**Kick-off: remote-controlled tracked slope mower**

Contractors who maintain road and railway banks want to stop sending people onto steep slopes with hand machines. They need a remote-controlled tracked mower that one operator steers from safe ground. They run the machines themselves and pay for every repair. Bearings must therefore be stock sizes, and a set of blades must come off with hand tools in 30 minutes.

What it has to do:
- Cut 1,200 mm wide through tall grass and brambles, with stones about.
- Adjust the cutting height by radio, from 30 mm or lower to 250 mm or higher.
- Work on 45° slopes, up, down and across, and travel at 3 km/h.
- Press on wet ground with less than 15 kPa.
- Cut hard for at least half an hour, then be ready again within ten minutes at the roadside, where there is no mains supply.
- Obey the handset at 300 m. Losing the signal or pressing a stop button on the machine must stop tracks and blades. Releasing the button must restart nothing.

Limits:
- It travels in the customers' existing crates, 1,700 x 1,690 x 810 mm inside, with the deck at any height.
- Mass below 500 kg, for a light trailer.
- Blade tips no faster than 96.5 m/s, the usual limit for rotary mowers.
- Thrown stones must be held in at the sides and rear.

We plan 150 machines a year. This is a middle-priced product: buyers compare it with others, but they remember what breaks.

We are a fabrication and machine shop. This volume won't pay for press tools or injection moulds. Sheets too large for our tumbler are deburred by hand, so keep their number down.

---

**What a 45° bank asks for**

The specified mass is 407 kg. Adding up the pieces gives about 436 kg, so I size with the higher figure.

- Climbing: 436 x 9.81 x sin 45° / 2 = 1.51 kN per track, before rolling resistance.
- Standing across the slope: the outer lug edges are 815 mm from the centreline. The machine tips sideways only if its centre of mass is higher than that, and the whole machine is lower. Facing up or down, it stands on only 532 mm each way: the centre of mass must be worked out.

**Design decisions**

1. **The deck hangs between the tracks.** With the deck ahead, tracks set closer together would run on cut grass. But the deck is 1,231 mm long and the tracks 1,600 mm, so in line they pass 2.8 m and the crate allows 1.7 m. The price is that each track presses down a 180 mm strip before it is cut. Passes must overlap.

2. **A petrol engine drives the blades; electric motors drive the tracks.** Batteries alone would need about 10 kWh for half an hour at 20 kW, and can't be refilled at the roadside. Hydraulic track drive would add a pump, an oil tank and hoses for the owner to maintain. I take a 764 cc, 20 kW vertical-shaft twin. About 15 kW goes to the blades and 5 kW to a 28 V, 100 A alternator.

3. **The engine rides on the deck.** On the frame, its belts would have to follow 260 mm of lift. On the deck, all pulleys keep their heights and only cables and a fuel hose flex. The lift then carries about 145 kg.

4. **Three 420 mm blades stand round the crankshaft.** One 1,200 mm blade on the crankshaft would reach 226 m/s at 3,600 rpm. Three blades driven 140 to 118 turn at 4,271 rpm, which gives 94 m/s.
   - The outer blades sit 390 mm off centre and 185 mm behind the middle one. Their paths overlap by 30 mm, and the tip circles clear each other by 12 mm.
   - Two SPA belts each drive an outer blade and share the middle one: 7.5 kW / 26.4 m/s is about 285 N each. Sprung pulleys take up stretch.
   - An electromagnetic clutch brakes the blades when its current fails.
   - A closed case keeps clippings and stones off the belts.

5. **Each track has a 2 kW motor and a 40:1 worm gearbox.**
   - Torque available: 6.37 x 40 x 0.72 = 183 N m. Torque needed: 1.51 kN x 114.6 mm = 173 N m plus rolling resistance. The controller limits the peak to 250 N m.
   - Key pressure at the peak: 17.9 kN / (62 x 3 mm) = 96 MPa.
   - The gearbox's own bearing lies 157 mm from the track's centre. A 6206 in a flanged carrier cuts that overhang to 65 mm. It floats axially, so the gearbox alone locates the 42CrMo4 shaft.
   - The 8 N m motor brake holds the machine on a slope: 8 x 40 = 320 N m, before friction helps.

6. **Rubber tracks, 180 mm wide, run on five unsprung wheels a side.** The pressure is 4.28 kN / (2 x 1,064 x 180 mm) = 11.2 kPa. All wheels, idlers and carrier rollers use the same sealed 6204 bearing. An M16 bolt pushes the idler's slide forward; it draws back 38 mm to fit the track.

7. **Two actuators lift the deck through bell cranks.**
   - Each link carries 356 N / sin 34.7° = 625 N at mid height. The actuator needs 2 x 625 x 126 / 96 = 1.6 kN there without friction, and about 1.9 kN some 60 mm higher. I estimate up to 3 kN with friction, against 6 kN rated.
   - The crank pins are overhung. If the deck jams at mid height and one crank takes the full 6 kN, the bar acts 20 mm outside the rail and the link, with 4.6 kN, 39 mm outside. Together they bend the pin with about 287 N m: 287,000 / 398 mm³ = 721 MPa. The pins are therefore quenched and tempered 42CrMo4. The rail's outer wall then bears about 16.6 kN / (16 x 3 mm) = 346 MPa, above the 235 MPa at which S235 yields, so the pins' holes need welded sleeves. A jam higher up loads them more: at full height the lever arms are 65 and 19 mm, and the link takes 6 kN x 65 / 19 = 20.5 kN. A pin thick enough for that would crush the rail's 3 mm walls. This is a weak spot, to be tested. A broken pin could drop the deck on someone's hands: the control must cut the actuators off at a jam, and the pins must suit the force left at full height. For blade changes, four hardwood blocks of 80 x 80 x 265 mm come with the machine.

8. **Two 25 mm rods guide the deck.** The slanted links push it backwards. On the level this bends each rod most just above mid height, with about 1.32 kN x 126 mm = 166 N m, or 108 MPa. Facing up a 45° bank, the deck's weight adds to it: about 0.97 kN x 207 mm = 201 N m, or 131 MPa, some 50 mm below mid height. On a side slope the rods alone hold the deck: at the lowest cut each foot takes 503 N x 293 mm = 147 N m. A 6 mm pad under each foot spreads this into rib and case wall, instead of leaving it to the 3 mm deck plate. No shaft joins the two lifts, so the bushes flare to let the rods lean 3°.

9. **The fuel tank has a sump in its middle.** Ball valves in two baffles let uphill fuel in and keep it round the dip pipe.

**How it is made at 150 a year**

- Frame, beams, deck, box and tank: laser-cut and folded S235 or DC01, sawn tube and flat bar, welded. No press tools are needed.
- Cranks and links: flat laser-cut plates with reamed seats.
- Hubs, axles, tension pins and the engine pulley: turned. Bearing seats are machined and masked from the coating.
- Sprockets and idlers: sand-cast ductile iron, parted at mid-plane with 2° draft and 2 mm of stock on the hub ends.
- Wheel dishes and the clutch cup: spun over simple formers.
- Flaps: rubber sheet, cut on a steel-rule die.
- Bought: engine, clutch, alternator, gearboxes, motors, actuators, tracks, belts, bearings and electrics.

**Cables and hose**

- The rear box holds two 12 V, 35 Ah batteries, the controller, the contactor and the control board. Leads leave through sealed glands.
- The deck looms, starter feed and fuel hose hang with slack for the full lift.
- The stop button drops a self-holding relay that feeds every other relay coil. It stays open until the power button is pressed.

**Assembly and service**

1. Weld and coat frame, deck, box, tank and bumper.
2. Fit wheels, rollers, idlers and track drives to the frame.
3. Build up the deck: alternator, engine, charging belt, clutch, spindles, cutter belts, guide rods, belt-case floor, blades.
4. Lower the frame over the deck; fit guides, cranks, links and actuators.
5. Fit and tension the tracks.
6. Fit box, tank, batteries, looms, lid and bumper.

For a blade change, the machine stands on firm, level ground with the deck fully raised. Two blocks go under the rear rim and one under the front end of each side rim. They end 9 mm below the rims and catch the deck if it drops. Each blade comes off downward after four M8 bolts. The batteries lift straight out once lid, leads and clamp are off.

**Check against the brief**

The model that follows still lacks the winch, chain curtains, jam cut-out, and stronger crank pins with their sleeves, which hold up its release. It also lacks the larger tank, an aerial that stands clear or a stronger radio, lifts kept in step, plain catalogue bushes in guides, cranks, tension arms and links, and the hardwood blocks.

- Cutting width 1,200 mm: met, 2 x 390 + 420 mm. Brambles, and blades that strike stones: to be tested.
- Cutting height: met, 23 to 283 mm where 30 to 250 mm is asked.
- Speed: met on the level with little to spare: 3.0 km/h with the sprocket at 70 rpm; the motor's rated 3,000 rpm gives 75. Uphill: to be tested.
- 45° slopes: missed for grip, else to be tested. The climb leaves only 10 N m for rolling resistance at rated torque, and 10 / 173 x 436 = 25 kg of added parts would use that up. The grip needed equals the machine's full pressure on the ground. Wet grass won't give that, so the machine could slide onto a road: a winch on the machine, its rope anchored above, must hold it and help it climb. Whether the rope also holds it across the slope, without turning it, must be tested. The engine's oil supply at this angle must be proved.
- Long climbs: a weak spot. The motors draw 2 x 95 A and the alternator gives 100 A, so the batteries supply the rest. The winch's current must be counted in.
- Ground pressure below 15 kPa: met as a mean, 11.2 kPa on level ground with the lugs sunk in, and 12.8 kPa if the added parts bring the machine to 500 kg.
- Crate: met as drawn, about 1,635 x 1,652 x 717 mm with the deck fully raised. The winch must still find room: 65 mm is left in length and 38 mm in width.
- Mass: met as drawn, at either figure. Winch and chain curtains must stay within the 64 kg left; the first machine must be weighed with them.
- Tip speed up to 96.5 m/s: met, 94 m/s at 3,600 rpm. The margin is thin, as the engine must stay below 3,690 rpm: we set the governor to 3,600 rpm without load and seal its screw.
- Half an hour of hard cutting: missed across a 45° slope if the same side stays uphill, else to be tested. At an assumed 9.5 litres an hour, 7 litres last about 44 minutes. Across a 45° slope up to 3 litres can stay in the downhill chamber, and the other 4 last only about 25 minutes, so the tank must grow.
- Ready again in ten minutes: to be tested. The alternator returns at most 100 A x 10 / 60 = 17 Ah in that time, so what climbs may take from the batteries must be worked out.
- Thrown stones: missed at high cuts, else to be tested. Steel rims reach 9 mm below the blades at sides and rear; rubber flaps close the front. At the highest cut the rims hang 274 mm up. Between the posts, two 5 mm flat bars on each track beam close the sides above and below it, but for slits of about 11 mm. The upper bar ends 290 mm up, so a stone that clears it strikes the track's upper run. The rear, the corners behind the rear posts and those ahead of the front posts are still open; at the front a stone can leave sideways under the tracks' rising ends. Chain curtains on the frame must close them all. The rear one has to be laid out round the gearboxes, which leave 121 mm free beneath them.
- Radio at 300 m: to be tested. The aerial is on the rear wall, and the machine shades it toward the front. The receiver is rated for just 300 m, so the aerial must stand clear above the machine or the radio must reach further.
- Stop and signal loss: provided in the circuit for tracks and blades, to be tested. The winch must stop with the tracks and hold.
- Stock bearings: met for the ball bearings; missed for the guides, whose catalogue bushes of 25 x 32 x 20 mm are bored and flared afterwards so that the rods can still lean 3°, and for the other bronze bushes, which we turn ourselves. An owner can't fit a guide bush as bought: the two lifts must be kept in step, so that a plain one serves. Cranks, tension arms and links must take catalogue bushes too. These lack the long collars that space the joints, so spacers and side play must be worked out.
- Few hand-deburred sheets: 14 patterns, 17 pieces a machine, are still too large for the tumbler. Ribs, tie bar and battery clamp are sawn from flat bar; cut from sheet, they would make it 23 pieces. This labour is not costed.
- Blade change in 30 minutes: to be tested; 12 bolts.
- Price level: not costed.

design.py (build123d, millimetres) builds the pieces and their assembly, and ends with product, the parts list, where each made piece names the folder of its shop programs. Its other words: bodies: what moves as one, the first standing still; joins: how the copies of a body hold; joints: a tree, each at 0 in the pose drawn; loops: pins that close a linkage; couples: gears, screws, belts and cables; followers: pushed along until they touch; springs: their two ends; cables: drawn only; order: each copy with the way it comes from, and how far; show: about six seconds of the product at work; yearly: how many are made in a year; spec: the ratings, loads, sizes and flows of such a product; drives: what moves each axis. Part 1 of 5:

FILE: design.py
"""Remote-controlled tracked slope mower, 1200 mm cut. x is forward, y is left, z is up."""
import functools
import math
from contextlib import contextmanager

from build123d import *


# ---------------------------------------------------------------- Frame
SIDES = (-1, 1)  # right, left
TUBE, TUBE_WALL, TUBE_R = 50, 3, 4  # square tube 50 x 50 x 3
RAIL_Y, RAIL_Z = 545, 412  # middle of a side rail
RAIL_IN, RAIL_OUT = RAIL_Y - TUBE / 2, RAIL_Y + TUBE / 2
RAIL_LOW, RAIL_TOP = RAIL_Z - TUBE / 2, RAIL_Z + TUBE / 2
REAR_X, FRONT_X = -540, 690  # rear face of the frame, middle of the front rail
CORNER, MITRE = 105, 22.5
SIDE_RAIL_L = FRONT_X - CORNER - REAR_X
SPARE_HOLES_X = (495, 525)  # spare holes
BOX_BOLTS_Y, TANK_BOLTS_Y = (-450, 450), (-345, 345)
RAIL_SLEEVE_D, RAIL_SLEEVE_WALL, RAIL_SLEEVE_HOLE = 16, 2.5, 16.2  # keeps a through bolt from crushing the rail
POST_X, POST_SPLAY = (-511, 547), 20
POST_TOP, POST_FOOT_Z, POST_RELIEF, POST_RELIEF_R = (RAIL_OUT + 8, 430), 85, 4.5, 6

# ---------------------------------------------------------------- Running gear
TRACK_Y, TRACK_W, TRACK_PITCH, TRACK_LINKS = 735, 180, 72, 47  # rubber track 180 x 72 x 47
TRACK_BAND, TRACK_LUG, TRACK_CORD = 20, 15, 8  # carcass, lugs, steel cords above the inner face
TRACK_BAR, TRACK_POCKET_W, TRACK_POCKET_H = 14, 25, 17  # core bars, and the pockets between them
HORN_Y, HORN_T, HORN_H = 14, 10, 22
TRACK_CHANNEL, TRACK_SIPES = 30, (31, 59, 73)
WHEEL_R, WHEEL_SINK, WHEEL_PITCH, WHEEL_COUNT = 75.5, 0.5, 266, 5  # wheels and rollers press into the rubber
WHEEL_Z = TRACK_LUG + TRACK_BAND + WHEEL_R - WHEEL_SINK
WHEEL_X = [(k - WHEEL_COUNT // 2) * WHEEL_PITCH for k in range(WHEEL_COUNT)]
DISH_T, DISH_R, DISH_Y, DISH_DEPTH = 3, 5, 26, 30
HUB_D, HUB_L, HUB_BORE, DISH_SEAT = 58, 104, 41, 56
DISH_HOLE = DISH_SEAT + 0.3
B6204, B6205, B6206 = (20, 47, 14), (25, 52, 15), (30, 62, 16)  # ball bearings: bore, outside, width
AXLE_D, AXLE_COLLAR, AXLE_BORE = 20.01, 25, 10.5  # k5 seats for the 6204
SEAT_6204, SEAT_6205 = 46.98, 51.98  # N7 seats for the outer rings
SEAT_6206 = 62.02  # H7: this ring floats, and the gearbox alone locates the shaft
AXLE_WASHER = (10.5, 25, 4)  # DIN 7349 for M10
CLIP_T, CLIP_GROOVE, CLIP_SLOT = 1.2, 19, 1.3  # DIN 471 circlip for a 20 shaft
BEAM_W, BEAM_T, BEAM_R, BEAM_TOP, BEAM_LOW = 138, 4, 5, 193, 78
BEAM_HALF_TOP, BEAM_HALF_LOW, SCALLOP_W, SCALLOP_H = 546, 578, 166, 29
BEAM_IN, BEAM_GAP = TRACK_Y - BEAM_W / 2, BEAM_W - 2 * BEAM_T
BOSS_D, BOSS_H, BOSS_PILOT = 26, 8, 18
GUARD_X, GUARD_T, GUARD_UPPER, GUARD_LOWER, GUARD_HOLE = (-476, 512), 5, (170, 290), (46, 96), 32  # flat bars 120 x 5 and 50 x 5 hold stones in at the sides
SPROCKET_X, SPROCKET_Z, SPROCKET_TEETH = -688, 207, 20  # two teeth to a link
SPROCKET_R = SPROCKET_TEETH * TRACK_PITCH / 4 / math.pi - TRACK_CORD  # where the core bars lie
TOOTH_H, TOOTH_ROOT, TOOTH_TIP = 14, 17, 8
SPROCKET_RIM, SPROCKET_RIM_R, SPROCKET_WEB, SPROCKET_HUB_D, SPROCKET_HUB_OUT = 22, 93, 12, 56, 23
SPROCKET_HUB_IN = 51  # long enough for its key
SPROCKET_WINDOWS = (6, 50, 83, 17)  # count, from, to, spoke
IDLER_Z, IDLER_R, IDLER_RIM, IDLER_RIM_R, IDLER_WEB, IDLER_HUB_D, IDLER_HUB_L = 240, 75, 24, 64, 10, 64, 56
IDLER_WINDOWS = (5, 39, 58, 16)
CAST_DRAFT, CAST_STOCK = 2, 2
ROLLER_X, ROLLER_R, ROLLER_L, ROLLER_WAIST, ROLLER_GROOVE, ROLLER_DISH, ROLLER_BORE = 22, 50, 96, 52, 54, 3, 35
ROLLER_PLATE_T, ROLLER_PLATE_Y, ROLLER_PLATE_W = 10, 674, 90
SLIDE_X0, SLIDE_X1, SLIDE_BAR, SLIDE_BAR_L, SLIDE_CAP_T = 335, 528, 40, 170, 8
SLIDE_WALL, SLIDE_R = 4, 8  # hollow sections 50 x 50 x 4 and 40 x 40 x 4, EN 10219
SLIDE_Z = BEAM_TOP + TUBE / 2
SLIDE_END_T, TENSION_TRAVEL, TENSION_BOLT_L = 16, 38, 130
FORK_X, FORK_BACK_T, FORK_T, FORK_GAP, FORK_LOW, FORK_TOP = 568, 10, 6, 62, 196, 256

# ---------------------------------------------------------------- Track drives
GEAR_Y, GEAR_W, GEAR_CENTRES, GEAR_FLANGE, GEAR_RATIO = 535, 120, 75, 113, 40  # size 075 worm gearbox
GEAR_PCD, GEAR_BORE, MOTOR_PCD, MOTOR_FLANGE_T, MOTOR_D, MOTOR_L, BRAKE_D, BRAKE_L = 115, 28, 130, 12, 104, 165, 100, 38
MOTOR_PLAIN, COLLAR_BORE, COLLAR_D = 30, BRAKE_D - 1, BRAKE_D + 20  # a rubber collar grips the brake's cap
MOTOR_X, MOTOR_Z = SPROCKET_X + GEAR_CENTRES, SPROCKET_Z + GEAR_FLANGE
DRIVE_PLATE_Y, DRIVE_PLATE_T, DRIVE_PLATE_TOP, DRIVE_PLATE_R = GEAR_Y + GEAR_W / 2, 10, 330, 76
DRIVE_BORE, DRIVE_SPIGOT, GEAR_SPIGOT = 95, 94.97, 4  # the spigots of gearbox and bearing carrier share one H7 bore in the plate
LEDGE_W, LEDGE_T, TIE_T, TIE_LOW, TIE_H = 45, 8, 4, 320, 60
CARRIER_D, CARRIER_FLANGE_D, CARRIER_FLANGE_T, CARRIER_BORE, CARRIER_SPIGOT, CARRIER_FLOAT = 74, 136, 12, 60, 5, 2
SPACER_D, SPACER_L, SHAFT_WASHER_D, END_WASHER_T = 38, 6, 44, 4
CARRIER_L = TRACK_Y - SPROCKET_HUB_IN - SPACER_L - DRIVE_PLATE_Y - DRIVE_PLATE_T
SHAFT_Y0, SHAFT_Y1 = GEAR_Y - GEAR_W / 2 + 1, TRACK_Y + SPROCKET_HUB_OUT - 1
KEY_W, KEY_H, KEY_SUNK, KEY_L, KEY_HUB = 8, 7, 4, 70, 3.3  # DIN 6885 A 8 x 7 x 70: 96 MPa at the peak torque

# ---------------------------------------------------------------- Deck lift
LIFT_DOWN, LIFT_UP = 123, 137
CRANK_X, CRANK_Y, CRANK_T = (-328, 402), 586, 8
CRANK_UPPER, CRANK_LOWER = (24, 95), (-114, -74)  # pins, from the pivot
LUG_AT = (10, -160)  # the link's lower pin, from the pivot
LINK_L = math.dist(CRANK_LOWER, LUG_AT)
LINK_Y, LINK_T, LUG_Y, LUG_T, SLEEVE_D, SLEEVE_COLLAR, SLEEVE_PLAY, SLEEVE_BORE = 606, 6, 614, 6, 16, 22, 0.8, 10.2
PIVOT_D, PIVOT_L, PIVOT_BUSH_D, PIVOT_COLLAR, PIVOT_PLAY = 16, 85, 22, 28, 0.4
PIVOT_BORE = 16.2  # runs on a bought pin, and closes a little as the bush is pressed in
BAR, BAR_WALL, BAR_R, BAR_FORK, BAR_SLOT, BAR_SLOT_L = 30, 2, 3, 18, 12, 150
BAR_Y, BAR_Z, BAR_L = CRANK_Y + CRANK_T / 2, RAIL_Z + CRANK_UPPER[1], CRANK_X[1] - CRANK_X[0]
BAR_BUSH_L = BAR - 2 * BAR_WALL - 0.4
ROD_PIN, BASE_PIN = (-103, 580), (-463, 595)  # the actuator's two pins, x and z
ACTUATOR_L = math.dist(ROD_PIN, BASE_PIN)
ROD_LUG_T, ROD_LUG_W, ACTUATOR_POST_T, BASE_PIN_HOLE = 5, 48, 8, 12.2
ACTUATOR_Y = RAIL_OUT + ACTUATOR_POST_T / 2  # the actuator's clevis straddles its post, and pushes in the post's plane
ROD_LUG_ANGLE, ROD_LUG_FOOT, ROD_LUG_R = 30, 26, 16  # the lugs are joggled inward from the bar to that plane
GUIDE_X, GUIDE_Y, GUIDE_D, GUIDE_L, GUIDE_BOLTS = 51, 482, 25, 360, 68
GUIDE_BRACKET_T, GUIDE_BRACKET_W, GUIDE_BODY, GUIDE_FLANGE_D, GUIDE_FLANGE_T, GUIDE_PCD = 4, 100, 40, 62, 8, 51
# The slanted links push each rod sideways with up to 3.5 kN, and a deep socket takes its 180 N m. Greased, the guides let the actuators lift with 3 kN of their 6.
GUIDE_SEAT, GUIDE_BUSH_L, WIPER_L = 32, 20, 5  # the housing is packed with grease between two wipers
GUIDE_LAND, GUIDE_PLAY, GUIDE_FLARE = 6, 0.4, 1  # the bush's bore flares from a short land, so that the rod can lean 3 degrees when the actuators are out of step
SOCKET_D, SOCKET_DEPTH, SOCKET_FLOOR, SOCKET_PROUD = 38, 32, 8, 4
SOCKET_HOLE = SOCKET_D + 4
FOOT_L, FOOT_W, FOOT_T, FOOT_BOLTS = 215, 66, 10, 164

# ---------------------------------------------------------------- Deck and cutter
DECK_Z, DECK_T, DECK_HALF, DECK_FRONT, DECK_ARC_R = 232, 3, 620, 641, 1200
DECK_REAR, DECK_SIDE_END = -590, -390  # the rear corners are cut at 45 degrees
DECK_REAR_HALF = DECK_HALF - (DECK_SIDE_END - DECK_REAR)
DECK_UNDER = DECK_Z - DECK_T
GUIDE_ROD_Z = DECK_Z + FOOT_T + SOCKET_PROUD - SOCKET_DEPTH
DECK_ARC_X = DECK_FRONT - DECK_ARC_R
DECK_CORNER_X = DECK_ARC_X + math.sqrt(DECK_ARC_R**2 - DECK_HALF**2)
RIM_T, RIM_H, FRONT_RIM_H = 3, 92, 40  # the steel sides and rear reach 9 below the blades
FRONT_RIM_ANGLE = 30.8  # to each side
RIB_T, RIB_H, RIB_X, RIB_Y = 3, 60, (-350, 462), 515  # flat bar 60 x 3: two across, and one beside each guide foot
GUIDE_PAD_L, GUIDE_PAD_W, GUIDE_PAD_T = 230, 150, 6  # under each guide foot, from the long rib to the case wall
FLAP_COUNT, FLAP_STEP, FLAP_W, FLAP_H, FLAP_T, FLAP_R, FLAP_BOLT = 17, 3.6, 73, 100, 4, 3, 18
DECK_STUDS, RIVET_NUT_AT = [(-300, -385), (20, -385)], (-360, 150)  # spare fixings
ENGINE_X, ENGINE_PLATE_D, ENGINE_PLATE_T, ENGINE_HOLE = 50, 320, 5, 70
ENGINE_Z = DECK_Z + ENGINE_PLATE_T
ENGINE_BOLTS = [(x, y) for x in (-70, 70) for y in (-120, 120)]
CRANKSHAFT_D, CRANKSHAFT_L, CRANK_KEY, CRANK_KEY_L, CRANK_KEY_SUNK, CRANK_KEY_HUB = 25.4, 80, 6.35, 63.5, 3.6, 3  # standard shaft 1 x 3-5/32 inch, 1/4 inch key
CRANKSHAFT_END, CRANK_SHOULDER, CRANK_KEY_Z = ENGINE_Z - CRANKSHAFT_L, ENGINE_Z - 2, 196
CRANK_THREAD, CRANK_BOLT_L = (11.11, 1.27), 22  # 7/16-20 UNF

# Three overlapping blades stand round the crankshaft
CUT_WIDTH, BLADE_D, BLADE_Z, BLADE_T, BLADE_W, BLADE_BOSS_D = 1200, 420, 146, 6, 60, 104
BLADE_EDGE_L, BLADE_BEVEL, BLADE_LAND, BLADE_RAKE = 110, 30, 0.5, 12
CUTTERS = {"middle": (385, 0), "right": (200, (BLADE_D - CUT_WIDTH) / 2), "left": (200, (CUT_WIDTH - BLADE_D) / 2)}
PAD_D, PAD_T, PAD_PILOT, SPINDLE_FLANGE_D, SPINDLE_FLANGE_T, SPINDLE_PCD, SINK_D = 86, 10, 30, 84, 7, 58, 18.4
SPINDLE_COLLAR, END_WASHER_D = 32, 33  # both bear on the inner rings alone
SPINDLE_TOP = DECK_UNDER - PAD_T
ROTOR_TOP, ROTOR_LOW, ROTOR_SEAT = SPINDLE_TOP - SPINDLE_FLANGE_T - 3, BLADE_Z + 2, BLADE_Z + BLADE_T  # outer faces of the two bearings; the blade's seat
ROTOR_BORE, ROTOR_BOSS_D, ROTOR_SPIGOT, ROTOR_PCD, ROTOR_THREAD, ROTOR_DRILL = 46, 96, 58, 80, 17, 21

# Two belts run from the clutch, each round one outer blade and the middle one: 26 m/s and 285 N of pull at 7.5 kW a belt, and 94 m/s at the tips
SPA, GROOVE_ANGLE, GROOVE_EXTRA = (12.7, 10, 2.75), 38, 3  # V-belt, ISO 4184: top width, height, pitch line below the top
CLUTCH_PULLEY, CUTTER_PULLEY, CUTTER_BELT_L, BELT_Z, PULLEY_LOW = 140, 118, 1607, {-1: 198, 1: 183}, 174  # pitch diameters, pitch length, heights
CLUTCH_D, CLUTCH_TOP, CLUTCH_LOW, CLUTCH_EAR = 150, 207, 147, 95
# On each belt's slack run a sprung pulley keeps 240 N, and 160 N if the belt is 16 too long
TENSION_PIVOTS, ARM_L, ARM_TAIL, ARM_W, ARM_Z, ARM_SWING, ARM_STOP = {-1: (320, 110), 1: (105, 325)}, 130, 115, 22, 210, 14, 70
TENSION_PULLEY, TENSION_BEARING, TENSION_SLEEVE, TENSION_PIN_BASE = 125, 12, ARM_Z - BELT_Z[-1], 32
SPRING_D, SPRING_WIRE, SPRING_COILS, SPRING_FREE, SPRING_L = 20, 2.8, 42.25, 150, 225  # pulls with 220 N; its hooks stand square to each other
HOOK_HOLE, HOOK_NOSE, HOOK_REACH, SPRING_LUG_L = 5.5, 11, 4, 24
# The alternator takes 5 kW: 24 m/s and 210 N of pull
CHARGE_PULLEY, GENERATOR_PULLEY, CHARGE_BELT_Z, CHARGE_PULLEY_W, GENERATOR_AT = 125, 90, 217, 17, (-255.6, 0)  # for a belt of 950
GENERATOR_BOLTS, GENERATOR_EAR_T, BELT_SLACK, BELT_TAKE_UP = 150, 16, 20, 8  # the slots reach toward the engine to fit the belt, and away to tension it
# A closed case keeps clippings and stones off the belts
CASE_WALL = [(RIB_X[1] - RIB_T / 2, 45), (250, 466), (175, 466), (-20, 415), (-140, 100), (RIB_X[0] + RIB_T / 2, 100)]
CASE_LOW, PILLAR_D, PILLAR_THREAD, PILLAR_DRILL = DECK_UNDER - RIB_H, 12, 13, 17
CASE_TABS, TAB_W, TAB_T, TAB_REACH = [(0, 0.25), (0, 0.7), (2, 0.5), (3, 0.65), (4, 0.12), (4, 0.9)], 24, 6, 10  # which length of the wall, and how far along it
CUP_BORE, CUP_DRAIN, CUP_DEPTH, CUP_R, CLUTCH_LEAD_AT = 162, 8, 28.5, 3, (-135, 20)
COVER_X0, COVER_X1, COVER_HALF, COVER_TOP, COVER_FOOT, SHEET_T, SHEET_R = -335, -166, 158, 465, 24, 1.5, 2
COVER_SCREWS = [(x, y) for x in (COVER_X0 + 20, COVER_X1 - 20) for y in (-COVER_HALF - 14, COVER_HALF + 14)]
VENT_COUNT, VENT_PITCH, VENT_W, VENT_H, VENT_Z = 7, 15, 8, 48, 358
LEVER_X, LEVER_Y, LEVER_Z, LEVER_POST_W, LEVER_POST_T, LEVER_POST_TOP, LEVER_FOOT = -201, (326, 436), 408, 112, 4, 434, 42
LEVER_SCREWS, LEVER_FOOT_SCREWS = 64, [(-36, 28), (36, 28)]
SOLENOID_AT, SOLENOID_SCREWS = (-88, 260), 64

# ---------------------------------------------------------------- Rear box, tank, bumper
BOX_REAR, BOX_HALF, BOX_FLOOR, BOX_TOP, BOX_CREASE_X, BOX_EAVE = -747, 619, 380, 608, -645, 517
BOX_FOOT, FLOOR_Z, LID_LAP = DRIVE_PLATE_TOP + LEDGE_T, BOX_FLOOR + SHEET_T, 24
LID_SCREWS = [(x, y, z) for x, z in ((REAR_X, BOX_TOP - 15), (BOX_REAR, BOX_EAVE - 15)) for y in (-400, 400)]
FAN_AT, FAN_SIDE, FAN_T, FAN_PITCH, GRILLE_SLOTS = (-634, 458), 80, 25, 71.5, 18  # 80 mm fan
HOOD_Y, HOOD_Z, FAN_LEAD_AT = 476, 503, (-705, 598)  # a hood parts each track motor from the electrics; its fan blows over it and out through the floor
FAN_GROMMET = (6, 4, SHEET_T)  # hole, bore, panel
OUTFALL_X, OUTFALL_Y = (-732, -554), (480, 611)
PANEL_Y = {"stop": -496, "start": -413, "power": -331, "key": -250, "display": -118}
PANEL_HOLE, DISPLAY_HOLE = 22.2, (36, 76)
LEAD_Y, STARTER_LEAD_Y, LEAD_Z = 585, 350, 565  # actuator leads, starter feed
LOOM_Y, LOOM_Z = {"charge": -355, "earth": -390, "engine": -425}, 475  # the loom to the deck
LEAD_HOLES = [(y, LEAD_Z) for y in (-LEAD_Y, STARTER_LEAD_Y, LEAD_Y)] + [(y, LOOM_Z) for y in LOOM_Y.values()]
AERIAL_AT, AERIAL_D, AERIAL_H, AERIAL_STUD = (-325, 455), 46, 14, 12  # outside the steel box, on its rear wall
BATTERY, BATTERY_X, BATTERY_Y, CLAMP_Y = (130, 195, 165), -628, (160, 355), (50, 465)  # group U1
CLAMP_T, CLAMP_ROD_L = 5, 190
CONTROLLER_AT, CONTROLLER_SCREWS = (-643, -95), [(x, y) for x in (-60, 60) for y in (-108, 108)]
CONTACTOR_AT, FUSE_AT, EAR_SCREWS = (-590, -290), (-690, -250), 64
EQUALISER_AT, EQUALISER, EQUALISER_SCREWS = (-724, 258), (28, 70, 70), 84
RECEIVER_AT, BOARD_AT, BOARD_SIZE, BOARD_T, BOARD_LIFT = (-700, -325), (-645, -410), (150, 100), 1.6, 8
BOARD_HOLES = [(x, y) for x in (-70, 0, 70) for y in (-45, 45)]
BOARD_PLUGS = {"supply": (-58, 40), "key": (-44, 40), "stop": (-31, 40), "contactor": (-16, 40), "left lift": (14, 40), "right lift": (28, 40), "engine": (50, 40),
               "display": (-58, -42), "power": (-47, -42), "start": (-35, -42), "receiver": (-17, -42), "controller": (14, -42), "right fan": (34, -42), "left fan": (50, -42)}
CLINCH_HOLE, RIVET_NUT_HOLE = {3: 4.2, 5: 6.4, 6: 8.7}, 9
TANK_X, TANK_DEPTH, TANK_HALF, TANK_LOW, TANK_TOP = REAR_X + TUBE, 60, 321, 378, 582  # holds 7 litres
TANK_BACK_T = 3  # its ears carry the full tank
NECK_Y, NECK_D, NECK_BORE, NECK_H, OUTLET_AT, OUTLET_D, OUTLET_H = -250, 42, 34, 30, (-270, 398), 22, 9
NECK_X = TANK_X + TANK_DEPTH / 2
# On a side slope the uphill fuel runs through a check valve into the sump between two baffles, and stays there
SUMP_HALF, BAFFLE_GAP, VALVE_AT, VALVE_SPIGOT = 50, 14, (-447, 390), 12
PIPE_D, PIPE_WALL, PIPE_BEND_R, PIPE_X, PIPE_END_Z, PIPE_HOLE = 8, 1, 16, -474, 387, 8.4
G18 = (9.728, 0.907)  # pipe thread G1/8
SEALING_RING = (10.2, 14, 1)  # DIN 7603 for G1/8, under the hose barb's hexagon
BARB_X = TANK_X + TANK_DEPTH + OUTLET_H + SEALING_RING[2]
BUMPER_X, BUMPER_D, BUMPER_WALL, BUMPER_BEND_R = 788, 33.7, 2, 70
BUMPER_HALF, BUMPER_SWEEP, BUMPER_END = 508, 35, 172
HOOP_H, HOOP_FOOT, HOOP_ANGLE, NOTCH_D, INFILL_T, INFILL_GAP = 144, 318, 40, 34, 2, 5
HOOP_HALF = HOOP_FOOT - HOOP_H / math.tan(math.radians(HOOP_ANGLE))
STAY_Y, STAY_BOLTS, STAY_SHORT, STAY_FOOT = 199, 72, 9, (104, 40, 10)
STAY_L = BUMPER_X - FRONT_X - TUBE / 2 - STAY_FOOT[2]

# ---------------------------------------------------------------- Standard fasteners, by thread
HEXAGON = {4: (7, 2.8), 5: (8, 3.5), 6: (10, 4), 8: (13, 5.3), 10: (16, 6.4), 12: (18, 7.5), 16: (24, 10)}  # across flats, head
BUTTON = {3: (5.7, 1.65), 4: (7.6, 2.2), 5: (9.5, 2.75), 6: (10.5, 3.3), 8: (14, 4.4), 10: (17.5, 5.5)}
CAP = {5: 8.5, 8: 13, 10: 16}
LOCKNUT = {5: (4.7, 6.2), 6: (5.2, 7), 8: (6.8, 9.2), 10: (8.4, 11.4), 12: (10.8, 14.4)}
NUT = {4: 3.2, 6: 5.2, 16: 14.8}
WASHER = {6: (6.4, 12, 1.6), 8: (8.4, 16, 1.6), 10: (10.5, 20, 2), 12: (13, 24, 2.5), 16: (17, 30, 3)}
COUNTERSUNK = {8: 17.92}
CLEAR = {3: 3.4, 4: 4.5, 5: 5.5, 6: 6.6, 8: 9, 10: 11, 12: 13}

# ---------------------------------------------------------------- Sheet edges
EDGE_BREAK = 0.3  # cut edges that a hand meets are brushed before folding and coating

BASE = (Align.CENTER, Align.CENTER, Align.MIN)
CUT = Mode.SUBTRACT
UP, DOWN, AHEAD, ASTERN = (0, 0, 1), (0, 0, -1), (1, 0, 0), (-1, 0, 0)
LEFT, RIGHT = (0, 1, 0), (0, -1, 0)


# ================================================================ Drawing aids
def polar(radius, degrees):
    return radius * math.cos(math.radians(degrees)), radius * math.sin(math.radians(degrees))


def circle_of(diameter, count, start=45):
    return [polar(diameter / 2, start + 360 * k / count) for k in range(count)]


def path_through(points, close=False):
    """Lines through points (x, y); a third number rounds that corner."""
    spots, marks, edges = [Vector(p[0], p[1]) for p in points], [], []
    for k, (point, spot) in enumerate(zip(points, spots)):
        if len(point) < 3 or not point[2]:
            marks.append((spot, spot))
            continue
        back, on = (spots[k - 1] - spot).normalized(), (spots[(k + 1) % len(spots)] - spot).normalized()
        half = math.radians(back.get_angle(on)) / 2
        reach = point[2] / math.tan(half)
        middle = spot + (back + on).normalized() * (point[2] / math.sin(half) - point[2])
        marks.append((spot + back * reach, middle, spot + on * reach))
    for k, mark in enumerate(marks):
        if len(mark) == 3:
            edges.append(Edge.make_three_point_arc(*mark))
        if close or k + 1 < len(marks):
            edges.append(Edge.make_line(mark[-1], marks[(k + 1) % len(marks)][0]))
    return Wire(edges)


def outline(points):
    """The face inside such a path."""
    area = sum(a[0] * b[1] - a[1] * b[0] for a, b in zip(points, [*points[1:], points[0]]))
    return Face(path_through(points if area > 0 else points[::-1], close=True))


def headings(wheels):
    """Direction of each free run of a band that goes anticlockwise round wheels (x, y, radius)."""
    return [math.degrees(math.atan2(b[1] - a[1], b[0] - a[0]) + math.asin((a[2] - b[2]) / math.dist(a[:2], b[:2]))) for a, b in zip(wheels, [*wheels[1:], wheels[0]])]


def band(wheels):
    """The closed path round wheels, starting where it meets the first; a negative radius bends it inward."""
    ways, edges = headings(wheels), []

    def on(wheel, way):
        return Vector(*wheel[:2]) + Vector(*polar(wheel[2], way - 90))

    for k, wheel in enumerate(wheels):
        turn = (ways[k] - ways[k - 1]) % 360 - (360 if wheel[2] < 0 else 0)
        edges.append(Edge.make_three_point_arc(on(wheel, ways[k - 1]), on(wheel, ways[k - 1] + turn / 2), on(wheel, ways[k])))
        edges.append(Edge.make_line(on(wheel, ways[k]), on(wheels[(k + 1) % len(wheels)], ways[k])))
    return edges


def wrapped(wheels):
    return Face(Wire(band(wheels)))


def folded(points, thickness, radius):
    """Section of a folded sheet: points run along one face, and the metal lies to their left."""
    spots = [Vector(*p) for p in points]
    ways = [(b - a).normalized() for a, b in zip(spots, spots[1:])]
    near, far = [], []
    for k, spot in enumerate(spots):
        a, b = ways[max(k - 1, 0)], ways[min(k, len(ways) - 1)]
        other = spot + Vector(-a.Y - b.Y, a.X + b.X) * (thickness / (1 + a.dot(b)))
        turn = a.cross(b).Z
        radii = (0, 0) if abs(turn) < 1e-9 else (radius + thickness, radius) if turn > 0 else (radius, radius + thickness)
        near.append((spot.X, spot.Y, radii[0]))
        far.append((other.X, other.Y, radii[1]))
    return outline(near + far[::-1])


def half_section(points):
    """Points (radius, z) as a face to revolve about z."""
    return Plane.XZ * outline(points)


def peg(diameter, start, end, mode=Mode.ADD):
    """A cylinder from one point to another."""
    way = Vector(end) - Vector(start)
    with Locations(Plane(origin=start, z_dir=way)):
        Cylinder(diameter / 2, way.length, align=BASE, mode=mode)


def block(xs, ys, zs, mode=Mode.ADD):
    """A box between limits."""
    with Locations((sum(xs) / 2, sum(ys) / 2, sum(zs) / 2)):
        Box(*(abs(b - a) for a, b in (xs, ys, zs)), mode=mode)


def holes(diameter, spots, plane=Plane.XY, reach=(-200, 200)):
    """Round holes square to a plane."""
    with Locations(*[plane.location * Pos(x, y, reach[0]) for x, y in spots]):
        Cylinder(diameter / 2, reach[1] - reach[0], align=BASE, mode=CUT)


def break_edges(sheet, thickness, size):
    """Chamfers the cut edges of a flat or folded sheet, on both faces; size 0 leaves it as the laser cuts it."""
    if size:
        skins = [face for face in sheet.faces() if all(abs(edge.length - thickness) > 1e-3 for edge in face.edges())]
        rims = [edge for face in skins for edge in face.edges()]
        chamfer([edge for edge in rims if rims.count(edge) == 1], size)


def square_tube(side, wall, radius):
    """Section of a square tube that runs along x."""
    with BuildSketch(Plane.YZ) as section:
        RectangleRounded(side, side, radius)
        add(outline([(x, y, radius - wall) for x, y in circle_of((side - 2 * wall) * math.sqrt(2), 4)]), mode=CUT)
    return section.sketch


def sleeve_points(bore, outside, length, chamfer=0.3):
    a, b, c = bore / 2, outside / 2, chamfer
    return [(a + c, 0), (b - c, 0), (b, c), (b, length - c), (b - c, length), (a + c, length), (a, length - c), (a, c)]


def turned(points):
    """A piece turned to a half section."""
    with BuildPart() as piece:
        revolve(half_section(points), Axis.Z)
    return piece.part


def groove_points(pitch_diameter, belt, z):
    """A V groove about height z, from its lower lip to its upper one."""
    width, height, pitch = belt
    rim, depth = pitch_diameter / 2 + pitch, height + GROOVE_EXTRA
    floor = width / 2 - depth * math.tan(math.radians(GROOVE_ANGLE / 2))
    return [(rim, z - width / 2), (rim - depth, z - floor), (rim - depth, z + floor), (rim, z + width / 2)]


def shaft_keyway(diameter, z, width=KEY_W, length=KEY_L, depth=KEY_SUNK):
    """A keyway on the +x side of a shaft that runs along z."""
    with BuildSketch(Plane.YZ.offset(diameter / 2 - depth)) as slot:
        with Locations((0, z)):
            SlotOverall(length, width, rotation=90)
    return slot.sketch


def hub_keyway(bore, width=KEY_W, depth=KEY_HUB):
    block((0, bore / 2 + depth), (-width / 2, width / 2), (-300, 300), CUT)


# ================================================================ Layout that follows from the sizes
def track_wheels(idler_x, extra=0.0):
    """Sprocket, end road wheels and idler, as the track's inner face lies on them."""
    return [(SPROCKET_X, SPROCKET_Z, SPROCKET_R + extra), *[(x, WHEEL_Z, WHEEL_R - WHEEL_SINK + extra) for x in (WHEEL_X[0], WHEEL_X[-1])], (idler_x, IDLER_Z, IDLER_R + extra)]


def taut_idler_x():
    """Where the idler stands when the track is taut."""
    x = FORK_X + IDLER_R
    for _ in range(8):
        x += (TRACK_LINKS * TRACK_PITCH - sum(e.length for e in band(track_wheels(x, TRACK_CORD)))) / 1.75
    return round(x, 1)


IDLER_X = taut_idler_x()
TOP_RUN = headings(track_wheels(IDLER_X))[-1] % 360 - 180  # slope of the upper run
ROLLER_Z = round(SPROCKET_Z + (ROLLER_X - SPROCKET_X) * math.tan(math.radians(TOP_RUN)) + (SPROCKET_R - ROLLER_R + WHEEL_SINK) / math.cos(math.radians(TOP_RUN)), 2)
PANEL_SLOPE = math.degrees(math.atan2(BOX_TOP - BOX_EAVE, BOX_CREASE_X - BOX_REAR + SHEET_T))
LID_POINTS = [(REAR_X + SHEET_T, BOX_TOP - LID_LAP), (REAR_X + SHEET_T, BOX_TOP), (BOX_CREASE_X, BOX_TOP), (BOX_REAR - SHEET_T, BOX_EAVE), (BOX_REAR - SHEET_T, BOX_EAVE - LID_LAP)]
PANEL = Pos((BOX_CREASE_X + BOX_REAR - SHEET_T) / 2, 0, (BOX_TOP + BOX_EAVE) / 2) * Rot(0, -PANEL_SLOPE, 0)  # outer face of the slope
POST_FRAME = Pos(*POST_TOP) * Rot(0, 0, POST_SPLAY - 90)  # a post's own axes, seen from the front


def crank_turn(lift):
    """Degrees that the cranks turn for that much lift."""
    arm, lug = math.hypot(*CRANK_LOWER), (LUG_AT[0], LUG_AT[1] + lift)
    spread = math.acos((arm**2 + math.hypot(*lug) ** 2 - LINK_L**2) / (2 * arm * math.hypot(*lug)))
    return (math.degrees(math.atan2(CRANK_LOWER[1], CRANK_LOWER[0]) - math.atan2(lug[1], lug[0]) + spread) + 180) % 360 - 180


def actuator_stroke(lift):
    """How far the rods run out for that much lift."""
    x, z = polar(math.hypot(*CRANK_UPPER), math.degrees(math.atan2(CRANK_UPPER[1], CRANK_UPPER[0])) - crank_turn(lift))
    return math.dist(BASE_PIN, (ROD_PIN[0] + x - CRANK_UPPER[0], ROD_PIN[1] + z - CRANK_UPPER[1])) - ACTUATOR_L


def cutter_belt_wheels(side, arm_angle):
    """Clutch, two blade hubs and the tension pulley behind the belt, anticlockwise."""
    hubs = [(*CUTTERS[name], CUTTER_PULLEY / 2) for name in (("middle", "left") if side > 0 else ("right", "middle"))]
    pulley = Vector(*TENSION_PIVOTS[side]) + Vector(*polar(ARM_L, arm_angle))
    return [(ENGINE_X, 0, CLUTCH_PULLEY / 2), *hubs, (pulley.X, pulley.Y, -TENSION_PULLEY / 2 - SPA[2])]


def taut_arm_angle(side):
    """Where a tension arm stands when its belt is taut."""
    angle = 230 + 25 * side
    for _ in range(12):
        angle += (CUTTER_BELT_L - sum(e.length for e in band(cutter_belt_wheels(side, angle)))) / 2
    return round(angle, 1)


ARM_ANGLES = {s: taut_arm_angle(s) for s in SIDES}
ARMS = {s: Pos(*TENSION_PIVOTS[s], ARM_Z) * Rot(0, 0, ARM_ANGLES[s]) for s in SIDES}
ARM_STOPS = [tuple((arm * Rot(0, 0, -ARM_SWING) * Pos(-(ARM_W + PILLAR_D) / 2, -ARM_STOP)).position)[:2] for arm in ARMS.values()]
PILLARS = [*ARM_STOPS, (ENGINE_X - CLUTCH_EAR, 0)]  # the last holds the clutch's field against turning


# ================================================================ Frame
def rail(length, start_mitre, end_mitre):
    """A length of frame tube along x; a mitre leaves its -y side longer."""
    a, b = (TUBE * math.tan(math.radians(m)) for m in (start_mitre, end_mitre))
    with BuildPart() as tube:
        extrude(Pos(-TUBE, 0) * square_tube(TUBE, TUBE_WALL, TUBE_R), length + 2 * TUBE)
        extrude(outline([(-a, -TUBE), (length + b, -TUBE), (length - b, TUBE), (a, TUBE)]), TUBE, both=True, mode=Mode.INTERSECT)
    return tube.part


def make_side_rail():
    with BuildPart() as piece:
        add(rail(SIDE_RAIL_L, 0, MITRE))
        holes(PIVOT_D + 0.2, [(x - REAR_X, 0) for x in CRANK_X], Plane.XZ)
        holes(RAIL_SLEEVE_HOLE, [(GUIDE_X + s * GUIDE_BOLTS / 2 - REAR_X, 0) for s in SIDES], Plane.XZ)
        holes(CLEAR[8], [(x - REAR_X, 0) for x in SPARE_HOLES_X])
    return piece.part


def make_corner_rail():
    return rail(CORNER * math.sqrt(2), MITRE, MITRE)


def make_front_rail():
    half = RAIL_Y - CORNER
    with BuildPart() as piece:
        add(rail(2 * half, MITRE, MITRE))
        holes(RAIL_SLEEVE_HOLE, [(half + a * STAY_Y + b * STAY_BOLTS / 2, 0) for a in SIDES for b in SIDES], Plane.XZ)
    return piece.part


def make_rear_rail():
    with BuildPart() as piece:
        add(rail(2 * RAIL_IN, 0, 0))
        holes(RAIL_SLEEVE_HOLE, [(RAIL_IN + y, 0) for y in BOX_BOLTS_Y + TANK_BOLTS_Y], Plane.XZ)
    return piece.part


def make_rail_sleeve():
    """Welded through a rail and dressed flush."""
    with BuildPart() as piece:
        Cylinder(RAIL_SLEEVE_D / 2, TUBE, align=BASE)
        holes(RAIL_SLEEVE_D - 2 * RAIL_SLEEVE_WALL, [(0, 0)])
    return piece.part


def post_outline():
    """What the notch for the rail and the scarf for the beam leave of a post, in its own axes."""
    with BuildSketch() as keep:
        add(outline([(RAIL_IN - TUBE, POST_FOOT_Z), (BEAM_IN, POST_FOOT_Z), (BEAM_IN, POST_TOP[1]), (RAIL_OUT, POST_TOP[1]), (RAIL_OUT, RAIL_LOW), (RAIL_IN - TUBE, RAIL_LOW)]))
        with Locations((RAIL_OUT - POST_RELIEF, RAIL_LOW + POST_RELIEF)):
            Circle(POST_RELIEF_R, mode=CUT)  # relief in the notch's corner
    return POST_FRAME.inverse() * keep.sketch


def make_post():
    with BuildPart() as piece:
        extrude(Pos(-TUBE, -TUBE / 2) * square_tube(TUBE, TUBE_WALL, TUBE_R), RAIL_TOP + TUBE)
        extrude(post_outline(), TUBE, both=True, mode=Mode.INTERSECT)
    return piece.part


BEAM_SECTION = [(y * BEAM_W / 2, z - WHEEL_Z) for y, z in ((1, BEAM_LOW), (1, BEAM_TOP), (-1, BEAM_TOP), (-1, BEAM_LOW))]


def make_track_beam(edge_break=EDGE_BREAK):
    """A channel; z = 0 is the line of the axles, and +y its inner cheek."""
    top, low = BEAM_TOP - WHEEL_Z, BEAM_LOW - WHEEL_Z
    bend = top - BEAM_R - BEAM_T - 0.5  # the slanted ends run out just below the folds
    scallop_r = (SCALLOP_W**2 / 4 + SCALLOP_H**2) / (2 * SCALLOP_H)
    with BuildPart() as piece:
        extrude(Plane.YZ * folded(BEAM_SECTION, BEAM_T, BEAM_R), BEAM_HALF_LOW, both=True)
        cheek = [(BEAM_HALF_LOW, low, 4), (BEAM_HALF_TOP, bend), (BEAM_HALF_TOP, top + 1)]
        extrude(Plane.XZ * outline(cheek + [(-p[0], *p[1:]) for p in cheek[::-1]]), BEAM_W, both=True, mode=Mode.INTERSECT)
        holes(2 * scallop_r, [(x + WHEEL_PITCH / 2, low + SCALLOP_H - scallop_r) for x in WHEEL_X[:-1]], Plane.XZ)
        break_edges(piece, BEAM_T, edge_break)
        holes(CLEAR[10], [(x, 0) for x in WHEEL_X], Plane.XZ, (0, BEAM_W))
        holes(BOSS_PILOT + 0.3, [(x, 0) for x in WHEEL_X], Plane.XZ, (-BEAM_W, 0))
    return piece.part


def make_axle_boss():
    """Welded into the beam's inner cheek, tapped M10 for the axle bolt."""
    return turned([(5, -BEAM_T), (BOSS_PILOT / 2 - 0.5, -BEAM_T), (BOSS_PILOT / 2, 0.5 - BEAM_T), (BOSS_PILOT / 2, 0), (BOSS_D / 2, 0), (BOSS_D / 2, BOSS_H - 1), (BOSS_D / 2 - 1, BOSS_H), (5, BOSS_H)])


def make_upper_guard():
    """Flat bar on the beam's inner cheek, drawn at its height; the hole clears the carrier roller's bolt."""
    with BuildPart() as piece:
        block(GUARD_X, GUARD_UPPER, (0, GUARD_T))
        holes(GUARD_HOLE, [(ROLLER_X, ROLLER_Z)])
    return piece.part


def make_lower_guard():
    """Flat bar across the beam's scallops, drawn at its height."""
    with BuildPart() as piece:
        block(GUARD_X, GUARD_LOWER, (0, GUARD_T))
    return piece.part


def make_roller_bracket():
    low = BEAM_TOP - ROLLER_Z
    with BuildPart() as piece:
        extrude(wrapped([(2 - ROLLER_PLATE_W / 2, low + 2, 2), (ROLLER_PLATE_W / 2 - 2, low + 2, 2), (0, 0, 22)]), ROLLER_PLATE_T)
        holes(CLEAR[12], [(0, 0)])
    return piece.part


def make_slide_tube():
    with BuildPart() as piece:
        extrude(square_tube(TUBE, SLIDE_WALL, SLIDE_R), SLIDE_X1 - SLIDE_X0)
    return piece.part


def make_slide_end():
    with BuildPart() as piece:
        with BuildSketch():
            RectangleRounded(TUBE, TUBE, TUBE_R)
        extrude(amount=SLIDE_END_T)
        holes(16, [(0, 0)])  # M16
    return piece.part


def make_drive_plate(bore=DRIVE_BORE):
    """Carries gearbox and bearing carrier; its origin is on the sprocket's axis."""
    rear, front, top = BOX_REAR - SPROCKET_X, POST_X[0] - TUBE / 2 - SPROCKET_X, DRIVE_PLATE_TOP - SPROCKET_Z
    with BuildPart() as piece:
        with BuildSketch():
            add(outline([(rear, 0), (50, -55), (front, 0), (front, top), (rear, top)]))
            Circle(DRIVE_PLATE_R)
        extrude(amount=DRIVE_PLATE_T)
        holes(bore, [(0, 0)])
        holes(CLEAR[8], circle_of(GEAR_PCD, 4))
    return piece.part


def make_ledge():
    with BuildPart() as piece:
        block((BOX_REAR, POST_X[0] - TUBE / 2), (0, LEDGE_W), (0, LEDGE_T))
    return piece.part


def make_tie_bar():
    """Sawn from flat bar."""
    with BuildPart() as piece:
        Box(2 * (DRIVE_PLATE_Y + LEDGE_W), TIE_H, TIE_T, align=BASE)
    return piece.part


def make_actuator_post():
    """Its origin is the actuator's rear pin."""
    low = RAIL_LOW - BASE_PIN[1]
    with BuildPart() as piece:
        with BuildSketch():
            add(wrapped([(-8, low + 9, 9), (44, low + 16, 16), (40, -132, 20), (55, -36, -40), (-3, 0, 18)]))
            add(outline([(12, -148, 4), (40, -148, 4), (40, -134, 12), (12, -84, 3)]), mode=CUT)
        extrude(amount=ACTUATOR_POST_T)
        holes(BASE_PIN_HOLE, [(0, 0)])
    return piece.part


# ================================================================ Running gear
def make_track():
    """Rubber over steel cords and core bars, drawn in place round its wheels; z is across it."""
    half, flat, cord = TRACK_W / 2, 62, band(track_wheels(IDLER_X, TRACK_CORD))
    total = sum(e.length for e in cord)

    def station(link):
        """On the inner face: x along the track, z out of it."""
        left = link * total / TRACK_LINKS % total
        for edge in cord:
            if left < edge.length:
                way = edge.tangent_at(left / edge.length)
                return Plane(edge.position_at(left / edge.length), way, (way.Y, -way.X, 0)).offset(-TRACK_CORD).location
            left -= edge.length

    tread = [(32, 80), (32, 68), (10, 46), (8, 24), (-7, 24), (-7, 36), (-16, 36), (-16, 51), (1, 53), (16, 70), (16, 80)]
    root = [(39, 89.5), (39, 65), (17, 43), (15, 18), (-13, 18), (-13, 30), (-22, 30), (-22, 57), (-2, 59), (9, 73), (9, 89.5)]
    with BuildPart() as lug:
        loft([Pos(0, 0, TRACK_BAND - 8) * outline(root), Pos(0, 0, TRACK_BAND + TRACK_LUG) * outline(tread)], ruled=True)
        with Locations(*[(0, y, TRACK_BAND + TRACK_LUG) for y in TRACK_SIPES]):
            Box(TRACK_PITCH + 10, 1.6, 2, mode=CUT)
    with BuildPart() as horn:
        extrude(Plane.XZ.offset(HORN_Y) * outline([(-12, 3), (-6, -HORN_H), (6, -HORN_H), (12, 3)]), HORN_T, dir=(0, -1, 0))
    with BuildPart() as rib:  # a mould rib on the edge, under each lug
        extrude(Plane.YZ.offset(22) * outline([(half - 8, 7), (half + 1, 9), (half + 1, TRACK_BAND - 1)]), 4)
    with BuildPart() as bridge:  # the rubber over a core bar crosses the middle channel
        block((-11, 11), (-TRACK_CHANNEL / 2 - 1, TRACK_CHANNEL / 2 + 1), (TRACK_BAND - 5, TRACK_BAND + 1))
    gap = TRACK_PITCH - TRACK_BAR
    with BuildPart() as pocket:
        extrude(Plane.XZ * outline([(-gap / 2 + 4, -8), (gap / 2 - 4, -8), (gap / 2 - 2.5, -4), (gap / 2 - 5, TRACK_POCKET_H - 6), (gap / 2 - 14, TRACK_POCKET_H - 2), (14 - gap / 2, TRACK_POCKET_H - 2), (5 - gap / 2, TRACK_POCKET_H - 6), (2.5 - gap / 2, -4)]), TRACK_POCKET_W / 2, both=True)
        block((-14, 14), (-7, 7), (0, TRACK_BAND + 1))
    with BuildPart() as piece:
        side = [(flat, 0), (half, 7), (half, TRACK_BAND), (TRACK_CHANNEL / 2, TRACK_BAND), (TRACK_CHANNEL / 2 - 1, TRACK_BAND - 2)]
        section = outline(side + [(-y, z) for y, z in side[::-1]])
        sweep(station(0) * Plane.YZ.location * section, Wire(band(track_wheels(IDLER_X))))
        links = [station(k) for k in range(TRACK_LINKS)]
        add([at * Rot(0, 0, turn) * shape for at in links for turn in (0, 180) for shape in (lug.part, horn.part, rib.part)] + [at * bridge.part for at in links])
        add([station(k + 0.5) * pocket.part for k in range(TRACK_LINKS)], mode=CUT)
        block((-1000, 1000), (-20, 0), (-TRACK_W, TRACK_W), CUT)
    return piece.part


def make_wheel_hub():
    end, seat, c = HUB_L / 2, HUB_L / 2 - B6204[2], 0.5
    half = [(HUB_D / 2, DISH_Y), (DISH_SEAT / 2, DISH_Y), (DISH_SEAT / 2, end - c), (DISH_SEAT / 2 - c, end), (SEAT_6204 / 2 + c, end), (SEAT_6204 / 2, end - c), (SEAT_6204 / 2, seat), (HUB_BORE / 2, seat)]
    return turned(half + [(r, -z) for r, z in half[::-1]])


def make_wheel_dish():
    """Half of a road wheel's tread; the two halves straddle the track's horns."""
    with BuildPart() as piece:
        revolve(Plane.XZ * folded([(DISH_HOLE / 2, 0), (WHEEL_R, 0), (WHEEL_R, DISH_DEPTH)], DISH_T, DISH_R), Axis.Z)
    return piece.part


def journal_points(face, end):
    """A 6204 seat that ends at face, with its circlip groove and the axle's end."""
    r, groove = AXLE_D / 2, CLIP_GROOVE / 2
    return [(r, face), (groove, face), (groove, face + CLIP_SLOT), (r, face + CLIP_SLOT), (r, end - 0.5), (r - 0.5, end)]


def hollow_axle(hub_length, back, front):
    seat = hub_length / 2 - B6204[2]

    def half(end):
        return [(AXLE_COLLAR / 2, seat), (AXLE_D / 2, seat), *journal_points(hub_length / 2, end), (AXLE_BORE / 2, end)]

    return turned(half(front) + [(r, -z) for r, z in half(back)[::-1]])


def make_wheel_axle():
    return hollow_axle(HUB_L, BEAM_GAP / 2 - BOSS_H, BEAM_GAP / 2)


def make_idler_axle():
    return hollow_axle(IDLER_HUB_L, FORK_GAP / 2, FORK_GAP / 2)


def make_carrier_roller():
    end, bore = ROLLER_L / 2, SEAT_6204 / 2
    face = end - ROLLER_DISH
    half = [(ROLLER_WAIST / 2, ROLLER_GROOVE / 2), (ROLLER_R, ROLLER_GROOVE / 2), (ROLLER_R, end - 2), (ROLLER_R - 2, end), (ROLLER_R - 9, end), (ROLLER_R - 9 - ROLLER_DISH, face), (bore + 0.5, face), (bore, face - 0.5), (bore, face - B6204[2]), (ROLLER_BORE / 2, face - B6204[2])]
    return turned(half + [(r, -z) for r, z in half[::-1]])


ROLLER_FACE, ROLLER_ROOT = ROLLER_L / 2 - ROLLER_DISH, ROLLER_PLATE_Y + ROLLER_PLATE_T - TRACK_Y

def make_roller_axle():
    """A stub, tapped M12 for the bolt through its bracket."""
    with BuildPart() as piece:
        collar = AXLE_COLLAR / 2 + 1.5
        revolve(half_section([(0, ROLLER_ROOT), (collar, ROLLER_ROOT), (collar, -ROLLER_FACE), (AXLE_D / 2, -ROLLER_FACE), *journal_points(ROLLER_FACE, ROLLER_FACE + 4), (0, ROLLER_FACE + 4)]), Axis.Z)
        peg(12, (0, 0, ROLLER_ROOT), (0, 0, ROLLER_ROOT + 24), CUT)
        peg(10.2, (0, 0, ROLLER_ROOT), (0, 0, ROLLER_ROOT + 30), CUT)
    return piece.part


def spoke_windows(count, inner, outer, spoke):
    """Four-sided windows between straight spokes."""
    def corner(radius, side):
        return (*polar(radius, side * (180 / count - math.degrees(math.asin(spoke / 2 / radius)))), 6)

    window = outline([corner(inner + 3, -1), corner(outer, -1), (outer + 2, 0, 40), corner(outer, 1), corner(inner + 3, 1)])
    return [Rot(0, 0, 360 * k / count) * window for k in range(count)]


def cast_wheel(rim_outline, rim, rim_r, web, hub_d, hub_ends, windows, stock):
    """A spoked wheel as it leaves the sand, parted at z = 0, with stock on both ends of its hub."""
    lean = math.tan(math.radians(CAST_DRAFT))

    def hub(end):
        way, r = math.copysign(1, end), hub_d / 2
        return [(r + 5, way * web / 2), (r + (abs(end) - web / 2 - 4) * lean, way * (web / 2 + 4)), (r - stock * lean, end + way * stock), (0, end + way * stock)]

    with BuildPart() as wheel:
        extrude(rim_outline, rim / 2, taper=CAST_DRAFT)
        revolve(half_section([(0, rim), (0, web / 2), (rim_r - 3, web / 2), (rim_r, web / 2 + 3), (rim_r + 1, rim)]), Axis.Z, mode=CUT)
        for window in spoke_windows(*windows):
            extrude(window, web, taper=-CAST_DRAFT, mode=CUT)
        mirror(about=Plane.XY)
        revolve(half_section(hub(hub_ends[0])[::-1] + hub(hub_ends[1])), Axis.Z)
    return wheel.part


def sprocket_casting(stock=0):
    points = []
    for k in range(SPROCKET_TEETH):
        middle = 360 * (k + 0.5) / SPROCKET_TEETH
        root, tip = math.degrees(TOOTH_ROOT / 2 / SPROCKET_R), math.degrees(TOOTH_TIP / 2 / (SPROCKET_R + TOOTH_H))
        points += [polar(SPROCKET_R, middle - root), polar(SPROCKET_R + TOOTH_H, middle - tip), polar(SPROCKET_R + TOOTH_H, middle + tip), polar(SPROCKET_R, middle + root)]
    return cast_wheel(outline(points), SPROCKET_RIM, SPROCKET_RIM_R, SPROCKET_WEB, SPROCKET_HUB_D, (-SPROCKET_HUB_IN, SPROCKET_HUB_OUT), SPROCKET_WINDOWS, stock)


def make_sprocket():
    with BuildPart() as piece:
        add(sprocket_casting())
        back, front, bore = -SPROCKET_HUB_IN, SPROCKET_HUB_OUT, B6206[0] / 2
        revolve(half_section([(0, back), (bore + 0.5, back), (bore, back + 0.5), (bore, front - 0.5), (bore + 0.5, front), (0, front)]), Axis.Z, mode=CUT)
        hub_keyway(B6206[0])
    return piece.part


def idler_casting(stock=0):
    return cast_wheel(Face(Wire.make_circle(IDLER_R)), IDLER_RIM, IDLER_RIM_R, IDLER_WEB, IDLER_HUB_D, (-IDLER_HUB_L / 2, IDLER_HUB_L / 2), IDLER_WINDOWS, stock)


def make_idler():
    end, bore = IDLER_HUB_L / 2, SEAT_6204 / 2
    half = [(HUB_BORE / 2, end - B6204[2]), (bore, end - B6204[2]), (bore, end - 0.5), (bore + 0.5, end), (0, end)]
    with BuildPart() as piece:
        add(idler_casting())
        revolve(half_section(half + [(r, -z) for r, z in half[::-1]]), Axis.Z, mode=CUT)
    return piece.part


def make_slide_bar():
    with BuildPart() as piece:
        extrude(square_tube(SLIDE_BAR, SLIDE_WALL, SLIDE_R), SLIDE_BAR_L - SLIDE_CAP_T)
    return piece.part


def make_slide_cap():
    """Closes the slide bar; the tension bolt bears on it."""
    with BuildPart() as piece:
        with BuildSketch():
            RectangleRounded(SLIDE_BAR - SLIDE_WALL, SLIDE_BAR - SLIDE_WALL, SLIDE_R - SLIDE_WALL / 2)
        extrude(amount=SLIDE_CAP_T)
    return piece.part


def make_fork_back():
    with BuildPart() as piece:
        with BuildSketch():
            RectangleRounded(FORK_GAP + 2 * FORK_T + 8, FORK_TOP - FORK_LOW, 2)
        extrude(amount=FORK_BACK_T)
    return piece.part


def make_fork_cheek():
    """Its origin is on the idler's axis."""
    back = FORK_X + FORK_BACK_T - IDLER_X
    with BuildPart() as piece:
        with BuildSketch():
            add(outline([(back, FORK_LOW - IDLER_Z), (26, -24, 14), (26, 24, 14), (back, FORK_TOP - IDLER_Z)]))
            with Locations((-40, -5)):
                RectangleRounded(18, 18, 3, mode=CUT)
        extrude(amount=FORK_T)
        holes(CLEAR[10], [(0, 0)])
    return piece.part


# ================================================================ Track drives
def make_bearing_carrier():
    """Holds the 6206 beside the sprocket, free to float along the shaft; z = 0 lies on the drive plate."""
    seat, bore, spigot = CARRIER_L - B6206[2] - CARRIER_FLOAT, SEAT_6206 / 2, DRIVE_SPIGOT / 2
    with BuildPart() as piece:
        revolve(half_section([(CARRIER_BORE / 2, -CARRIER_SPIGOT), (spigot - 1, -CARRIER_SPIGOT), (spigot, 1 - CARRIER_SPIGOT), (spigot, 0), (CARRIER_FLANGE_D / 2, 0), (CARRIER_FLANGE_D / 2, CARRIER_FLANGE_T - 1), (CARRIER_FLANGE_D / 2 - 1, CARRIER_FLANGE_T), (CARRIER_D / 2 + 3, CARRIER_FLANGE_T),
                              (CARRIER_D / 2, CARRIER_FLANGE_T + 3), (CARRIER_D / 2, CARRIER_L - 1), (CARRIER_D / 2 - 1, CARRIER_L), (bore + 0.5, CARRIER_L), (bore, CARRIER_L - 0.5), (bore, seat), (CARRIER_BORE / 2, seat)]), Axis.Z)
        holes(CLEAR[8], circle_of(GEAR_PCD, 4))
    return piece.part


END_THREAD, END_DRILL = 24, 30  # the M10 hole in a shaft's end: thread, drilled depth
DRIVE_KEYS = [(GEAR_BORE, GEAR_Y - SHAFT_Y0), (B6206[0], (SHAFT_Y1 + TRACK_Y - SPROCKET_HUB_IN) / 2 - SHAFT_Y0)]  # seat, place along the shaft


def end_thread(z, way):
    peg(10, (0, 0, z), (0, 0, z + way * END_THREAD), CUT)
    peg(8.5, (0, 0, z), (0, 0, z + way * END_DRILL), CUT)


def make_drive_shaft():
    length, collar = SHAFT_Y1 - SHAFT_Y0, DRIVE_PLATE_Y - SHAFT_Y0
    seat = collar + DRIVE_PLATE_T + CARRIER_L - B6206[2]
    a, b, c = GEAR_BORE / 2 - 0.01, SPACER_D / 2, B6206[0] / 2
    with BuildPart() as piece:
        revolve(half_section([(0, 0), (a - 1, 0), (a, 1), (a, collar), (b, collar), (b, seat), (c, seat), (c, length - 0.5), (c - 0.5, length), (0, length)]), Axis.Z)
        for diameter, z in DRIVE_KEYS:
            extrude(shaft_keyway(diameter, z), KEY_H, mode=CUT)
        end_thread(0, 1)
        end_thread(length, -1)
    return piece.part


def make_spacer():
    return turned(sleeve_points(B6206[0] + 0.1, SPACER_D, SPACER_L))


def make_shaft_washer():
    return make_ring(CLEAR[10], SHAFT_WASHER_D, END_WASHER_T)


def make_gearbox():
    """Size 075 worm gearbox: the output runs along y, the worm stands upright at +x."""
    half, x = GEAR_W / 2, GEAR_CENTRES
    with BuildPart() as piece:
        with BuildSketch(Plane.XZ.offset(half - 14), Plane.XZ.offset(2 - half)):
            with Locations((16, 0)):
                RectangleRounded(204, 172, 10)
        extrude(amount=12)
        with BuildSketch(*[Plane.XZ.offset(y - 1.5) for y in range(-33, 34, 11)]):  # cooling fins
            with Locations((16, 0)):
                RectangleRounded(198, 166, 36)
        extrude(amount=3)
        peg(148, (0, 2 - half, 0), (0, half - 2, 0))
        peg(136, (0, -half, 0), (0, half, 0))
        peg(DRIVE_SPIGOT, (0, -half - GEAR_SPIGOT, 0), (0, half + GEAR_SPIGOT, 0))
        peg(76, (x, 0, -86), (x, 0, GEAR_FLANGE - 12))
        extrude(Pos(x, 0, GEAR_FLANGE - 12) * outline([(a * 56, b * 56, 8) for a, b in ((1, 1), (-1, 1), (-1, -1), (1, -1))]), 12)
        peg(134, (0, -34, 0), (0, 34, 0), CUT)  # oil bath
        peg(75, (0, -half - GEAR_SPIGOT, 0), (0, half + GEAR_SPIGOT, 0), CUT)
        peg(40, (x, 0, -75.1), (x, 0, 75.1), CUT)
        peg(35, (x, 0, 0), (x, 0, GEAR_FLANGE), CUT)
        holes(8, circle_of(GEAR_PCD, 4), Plane.XZ, (half - 18, half))
        holes(8, circle_of(GEAR_PCD, 4), Plane.XZ, (-half, 18 - half))
        holes(8, [(x + u, v) for u, v in circle_of(MOTOR_PCD, 4)], reach=(GEAR_FLANGE - 12, GEAR_FLANGE))
    return piece.part


def make_worm_wheel():
    """Bronze rim on a keyed hollow hub."""
    half = [(63, 14), (48, 14), (40, 9), (26, 12), (26, 35), (22.4, 35), (22.4, GEAR_W / 2), (GEAR_BORE / 2, GEAR_W / 2)]
    with BuildPart() as piece:
        revolve(half_section([(59.5, 0)] + half + [(r, -z) for r, z in half[::-1]]), Axis.Z)
        hub_keyway(GEAR_BORE)
    return piece.part
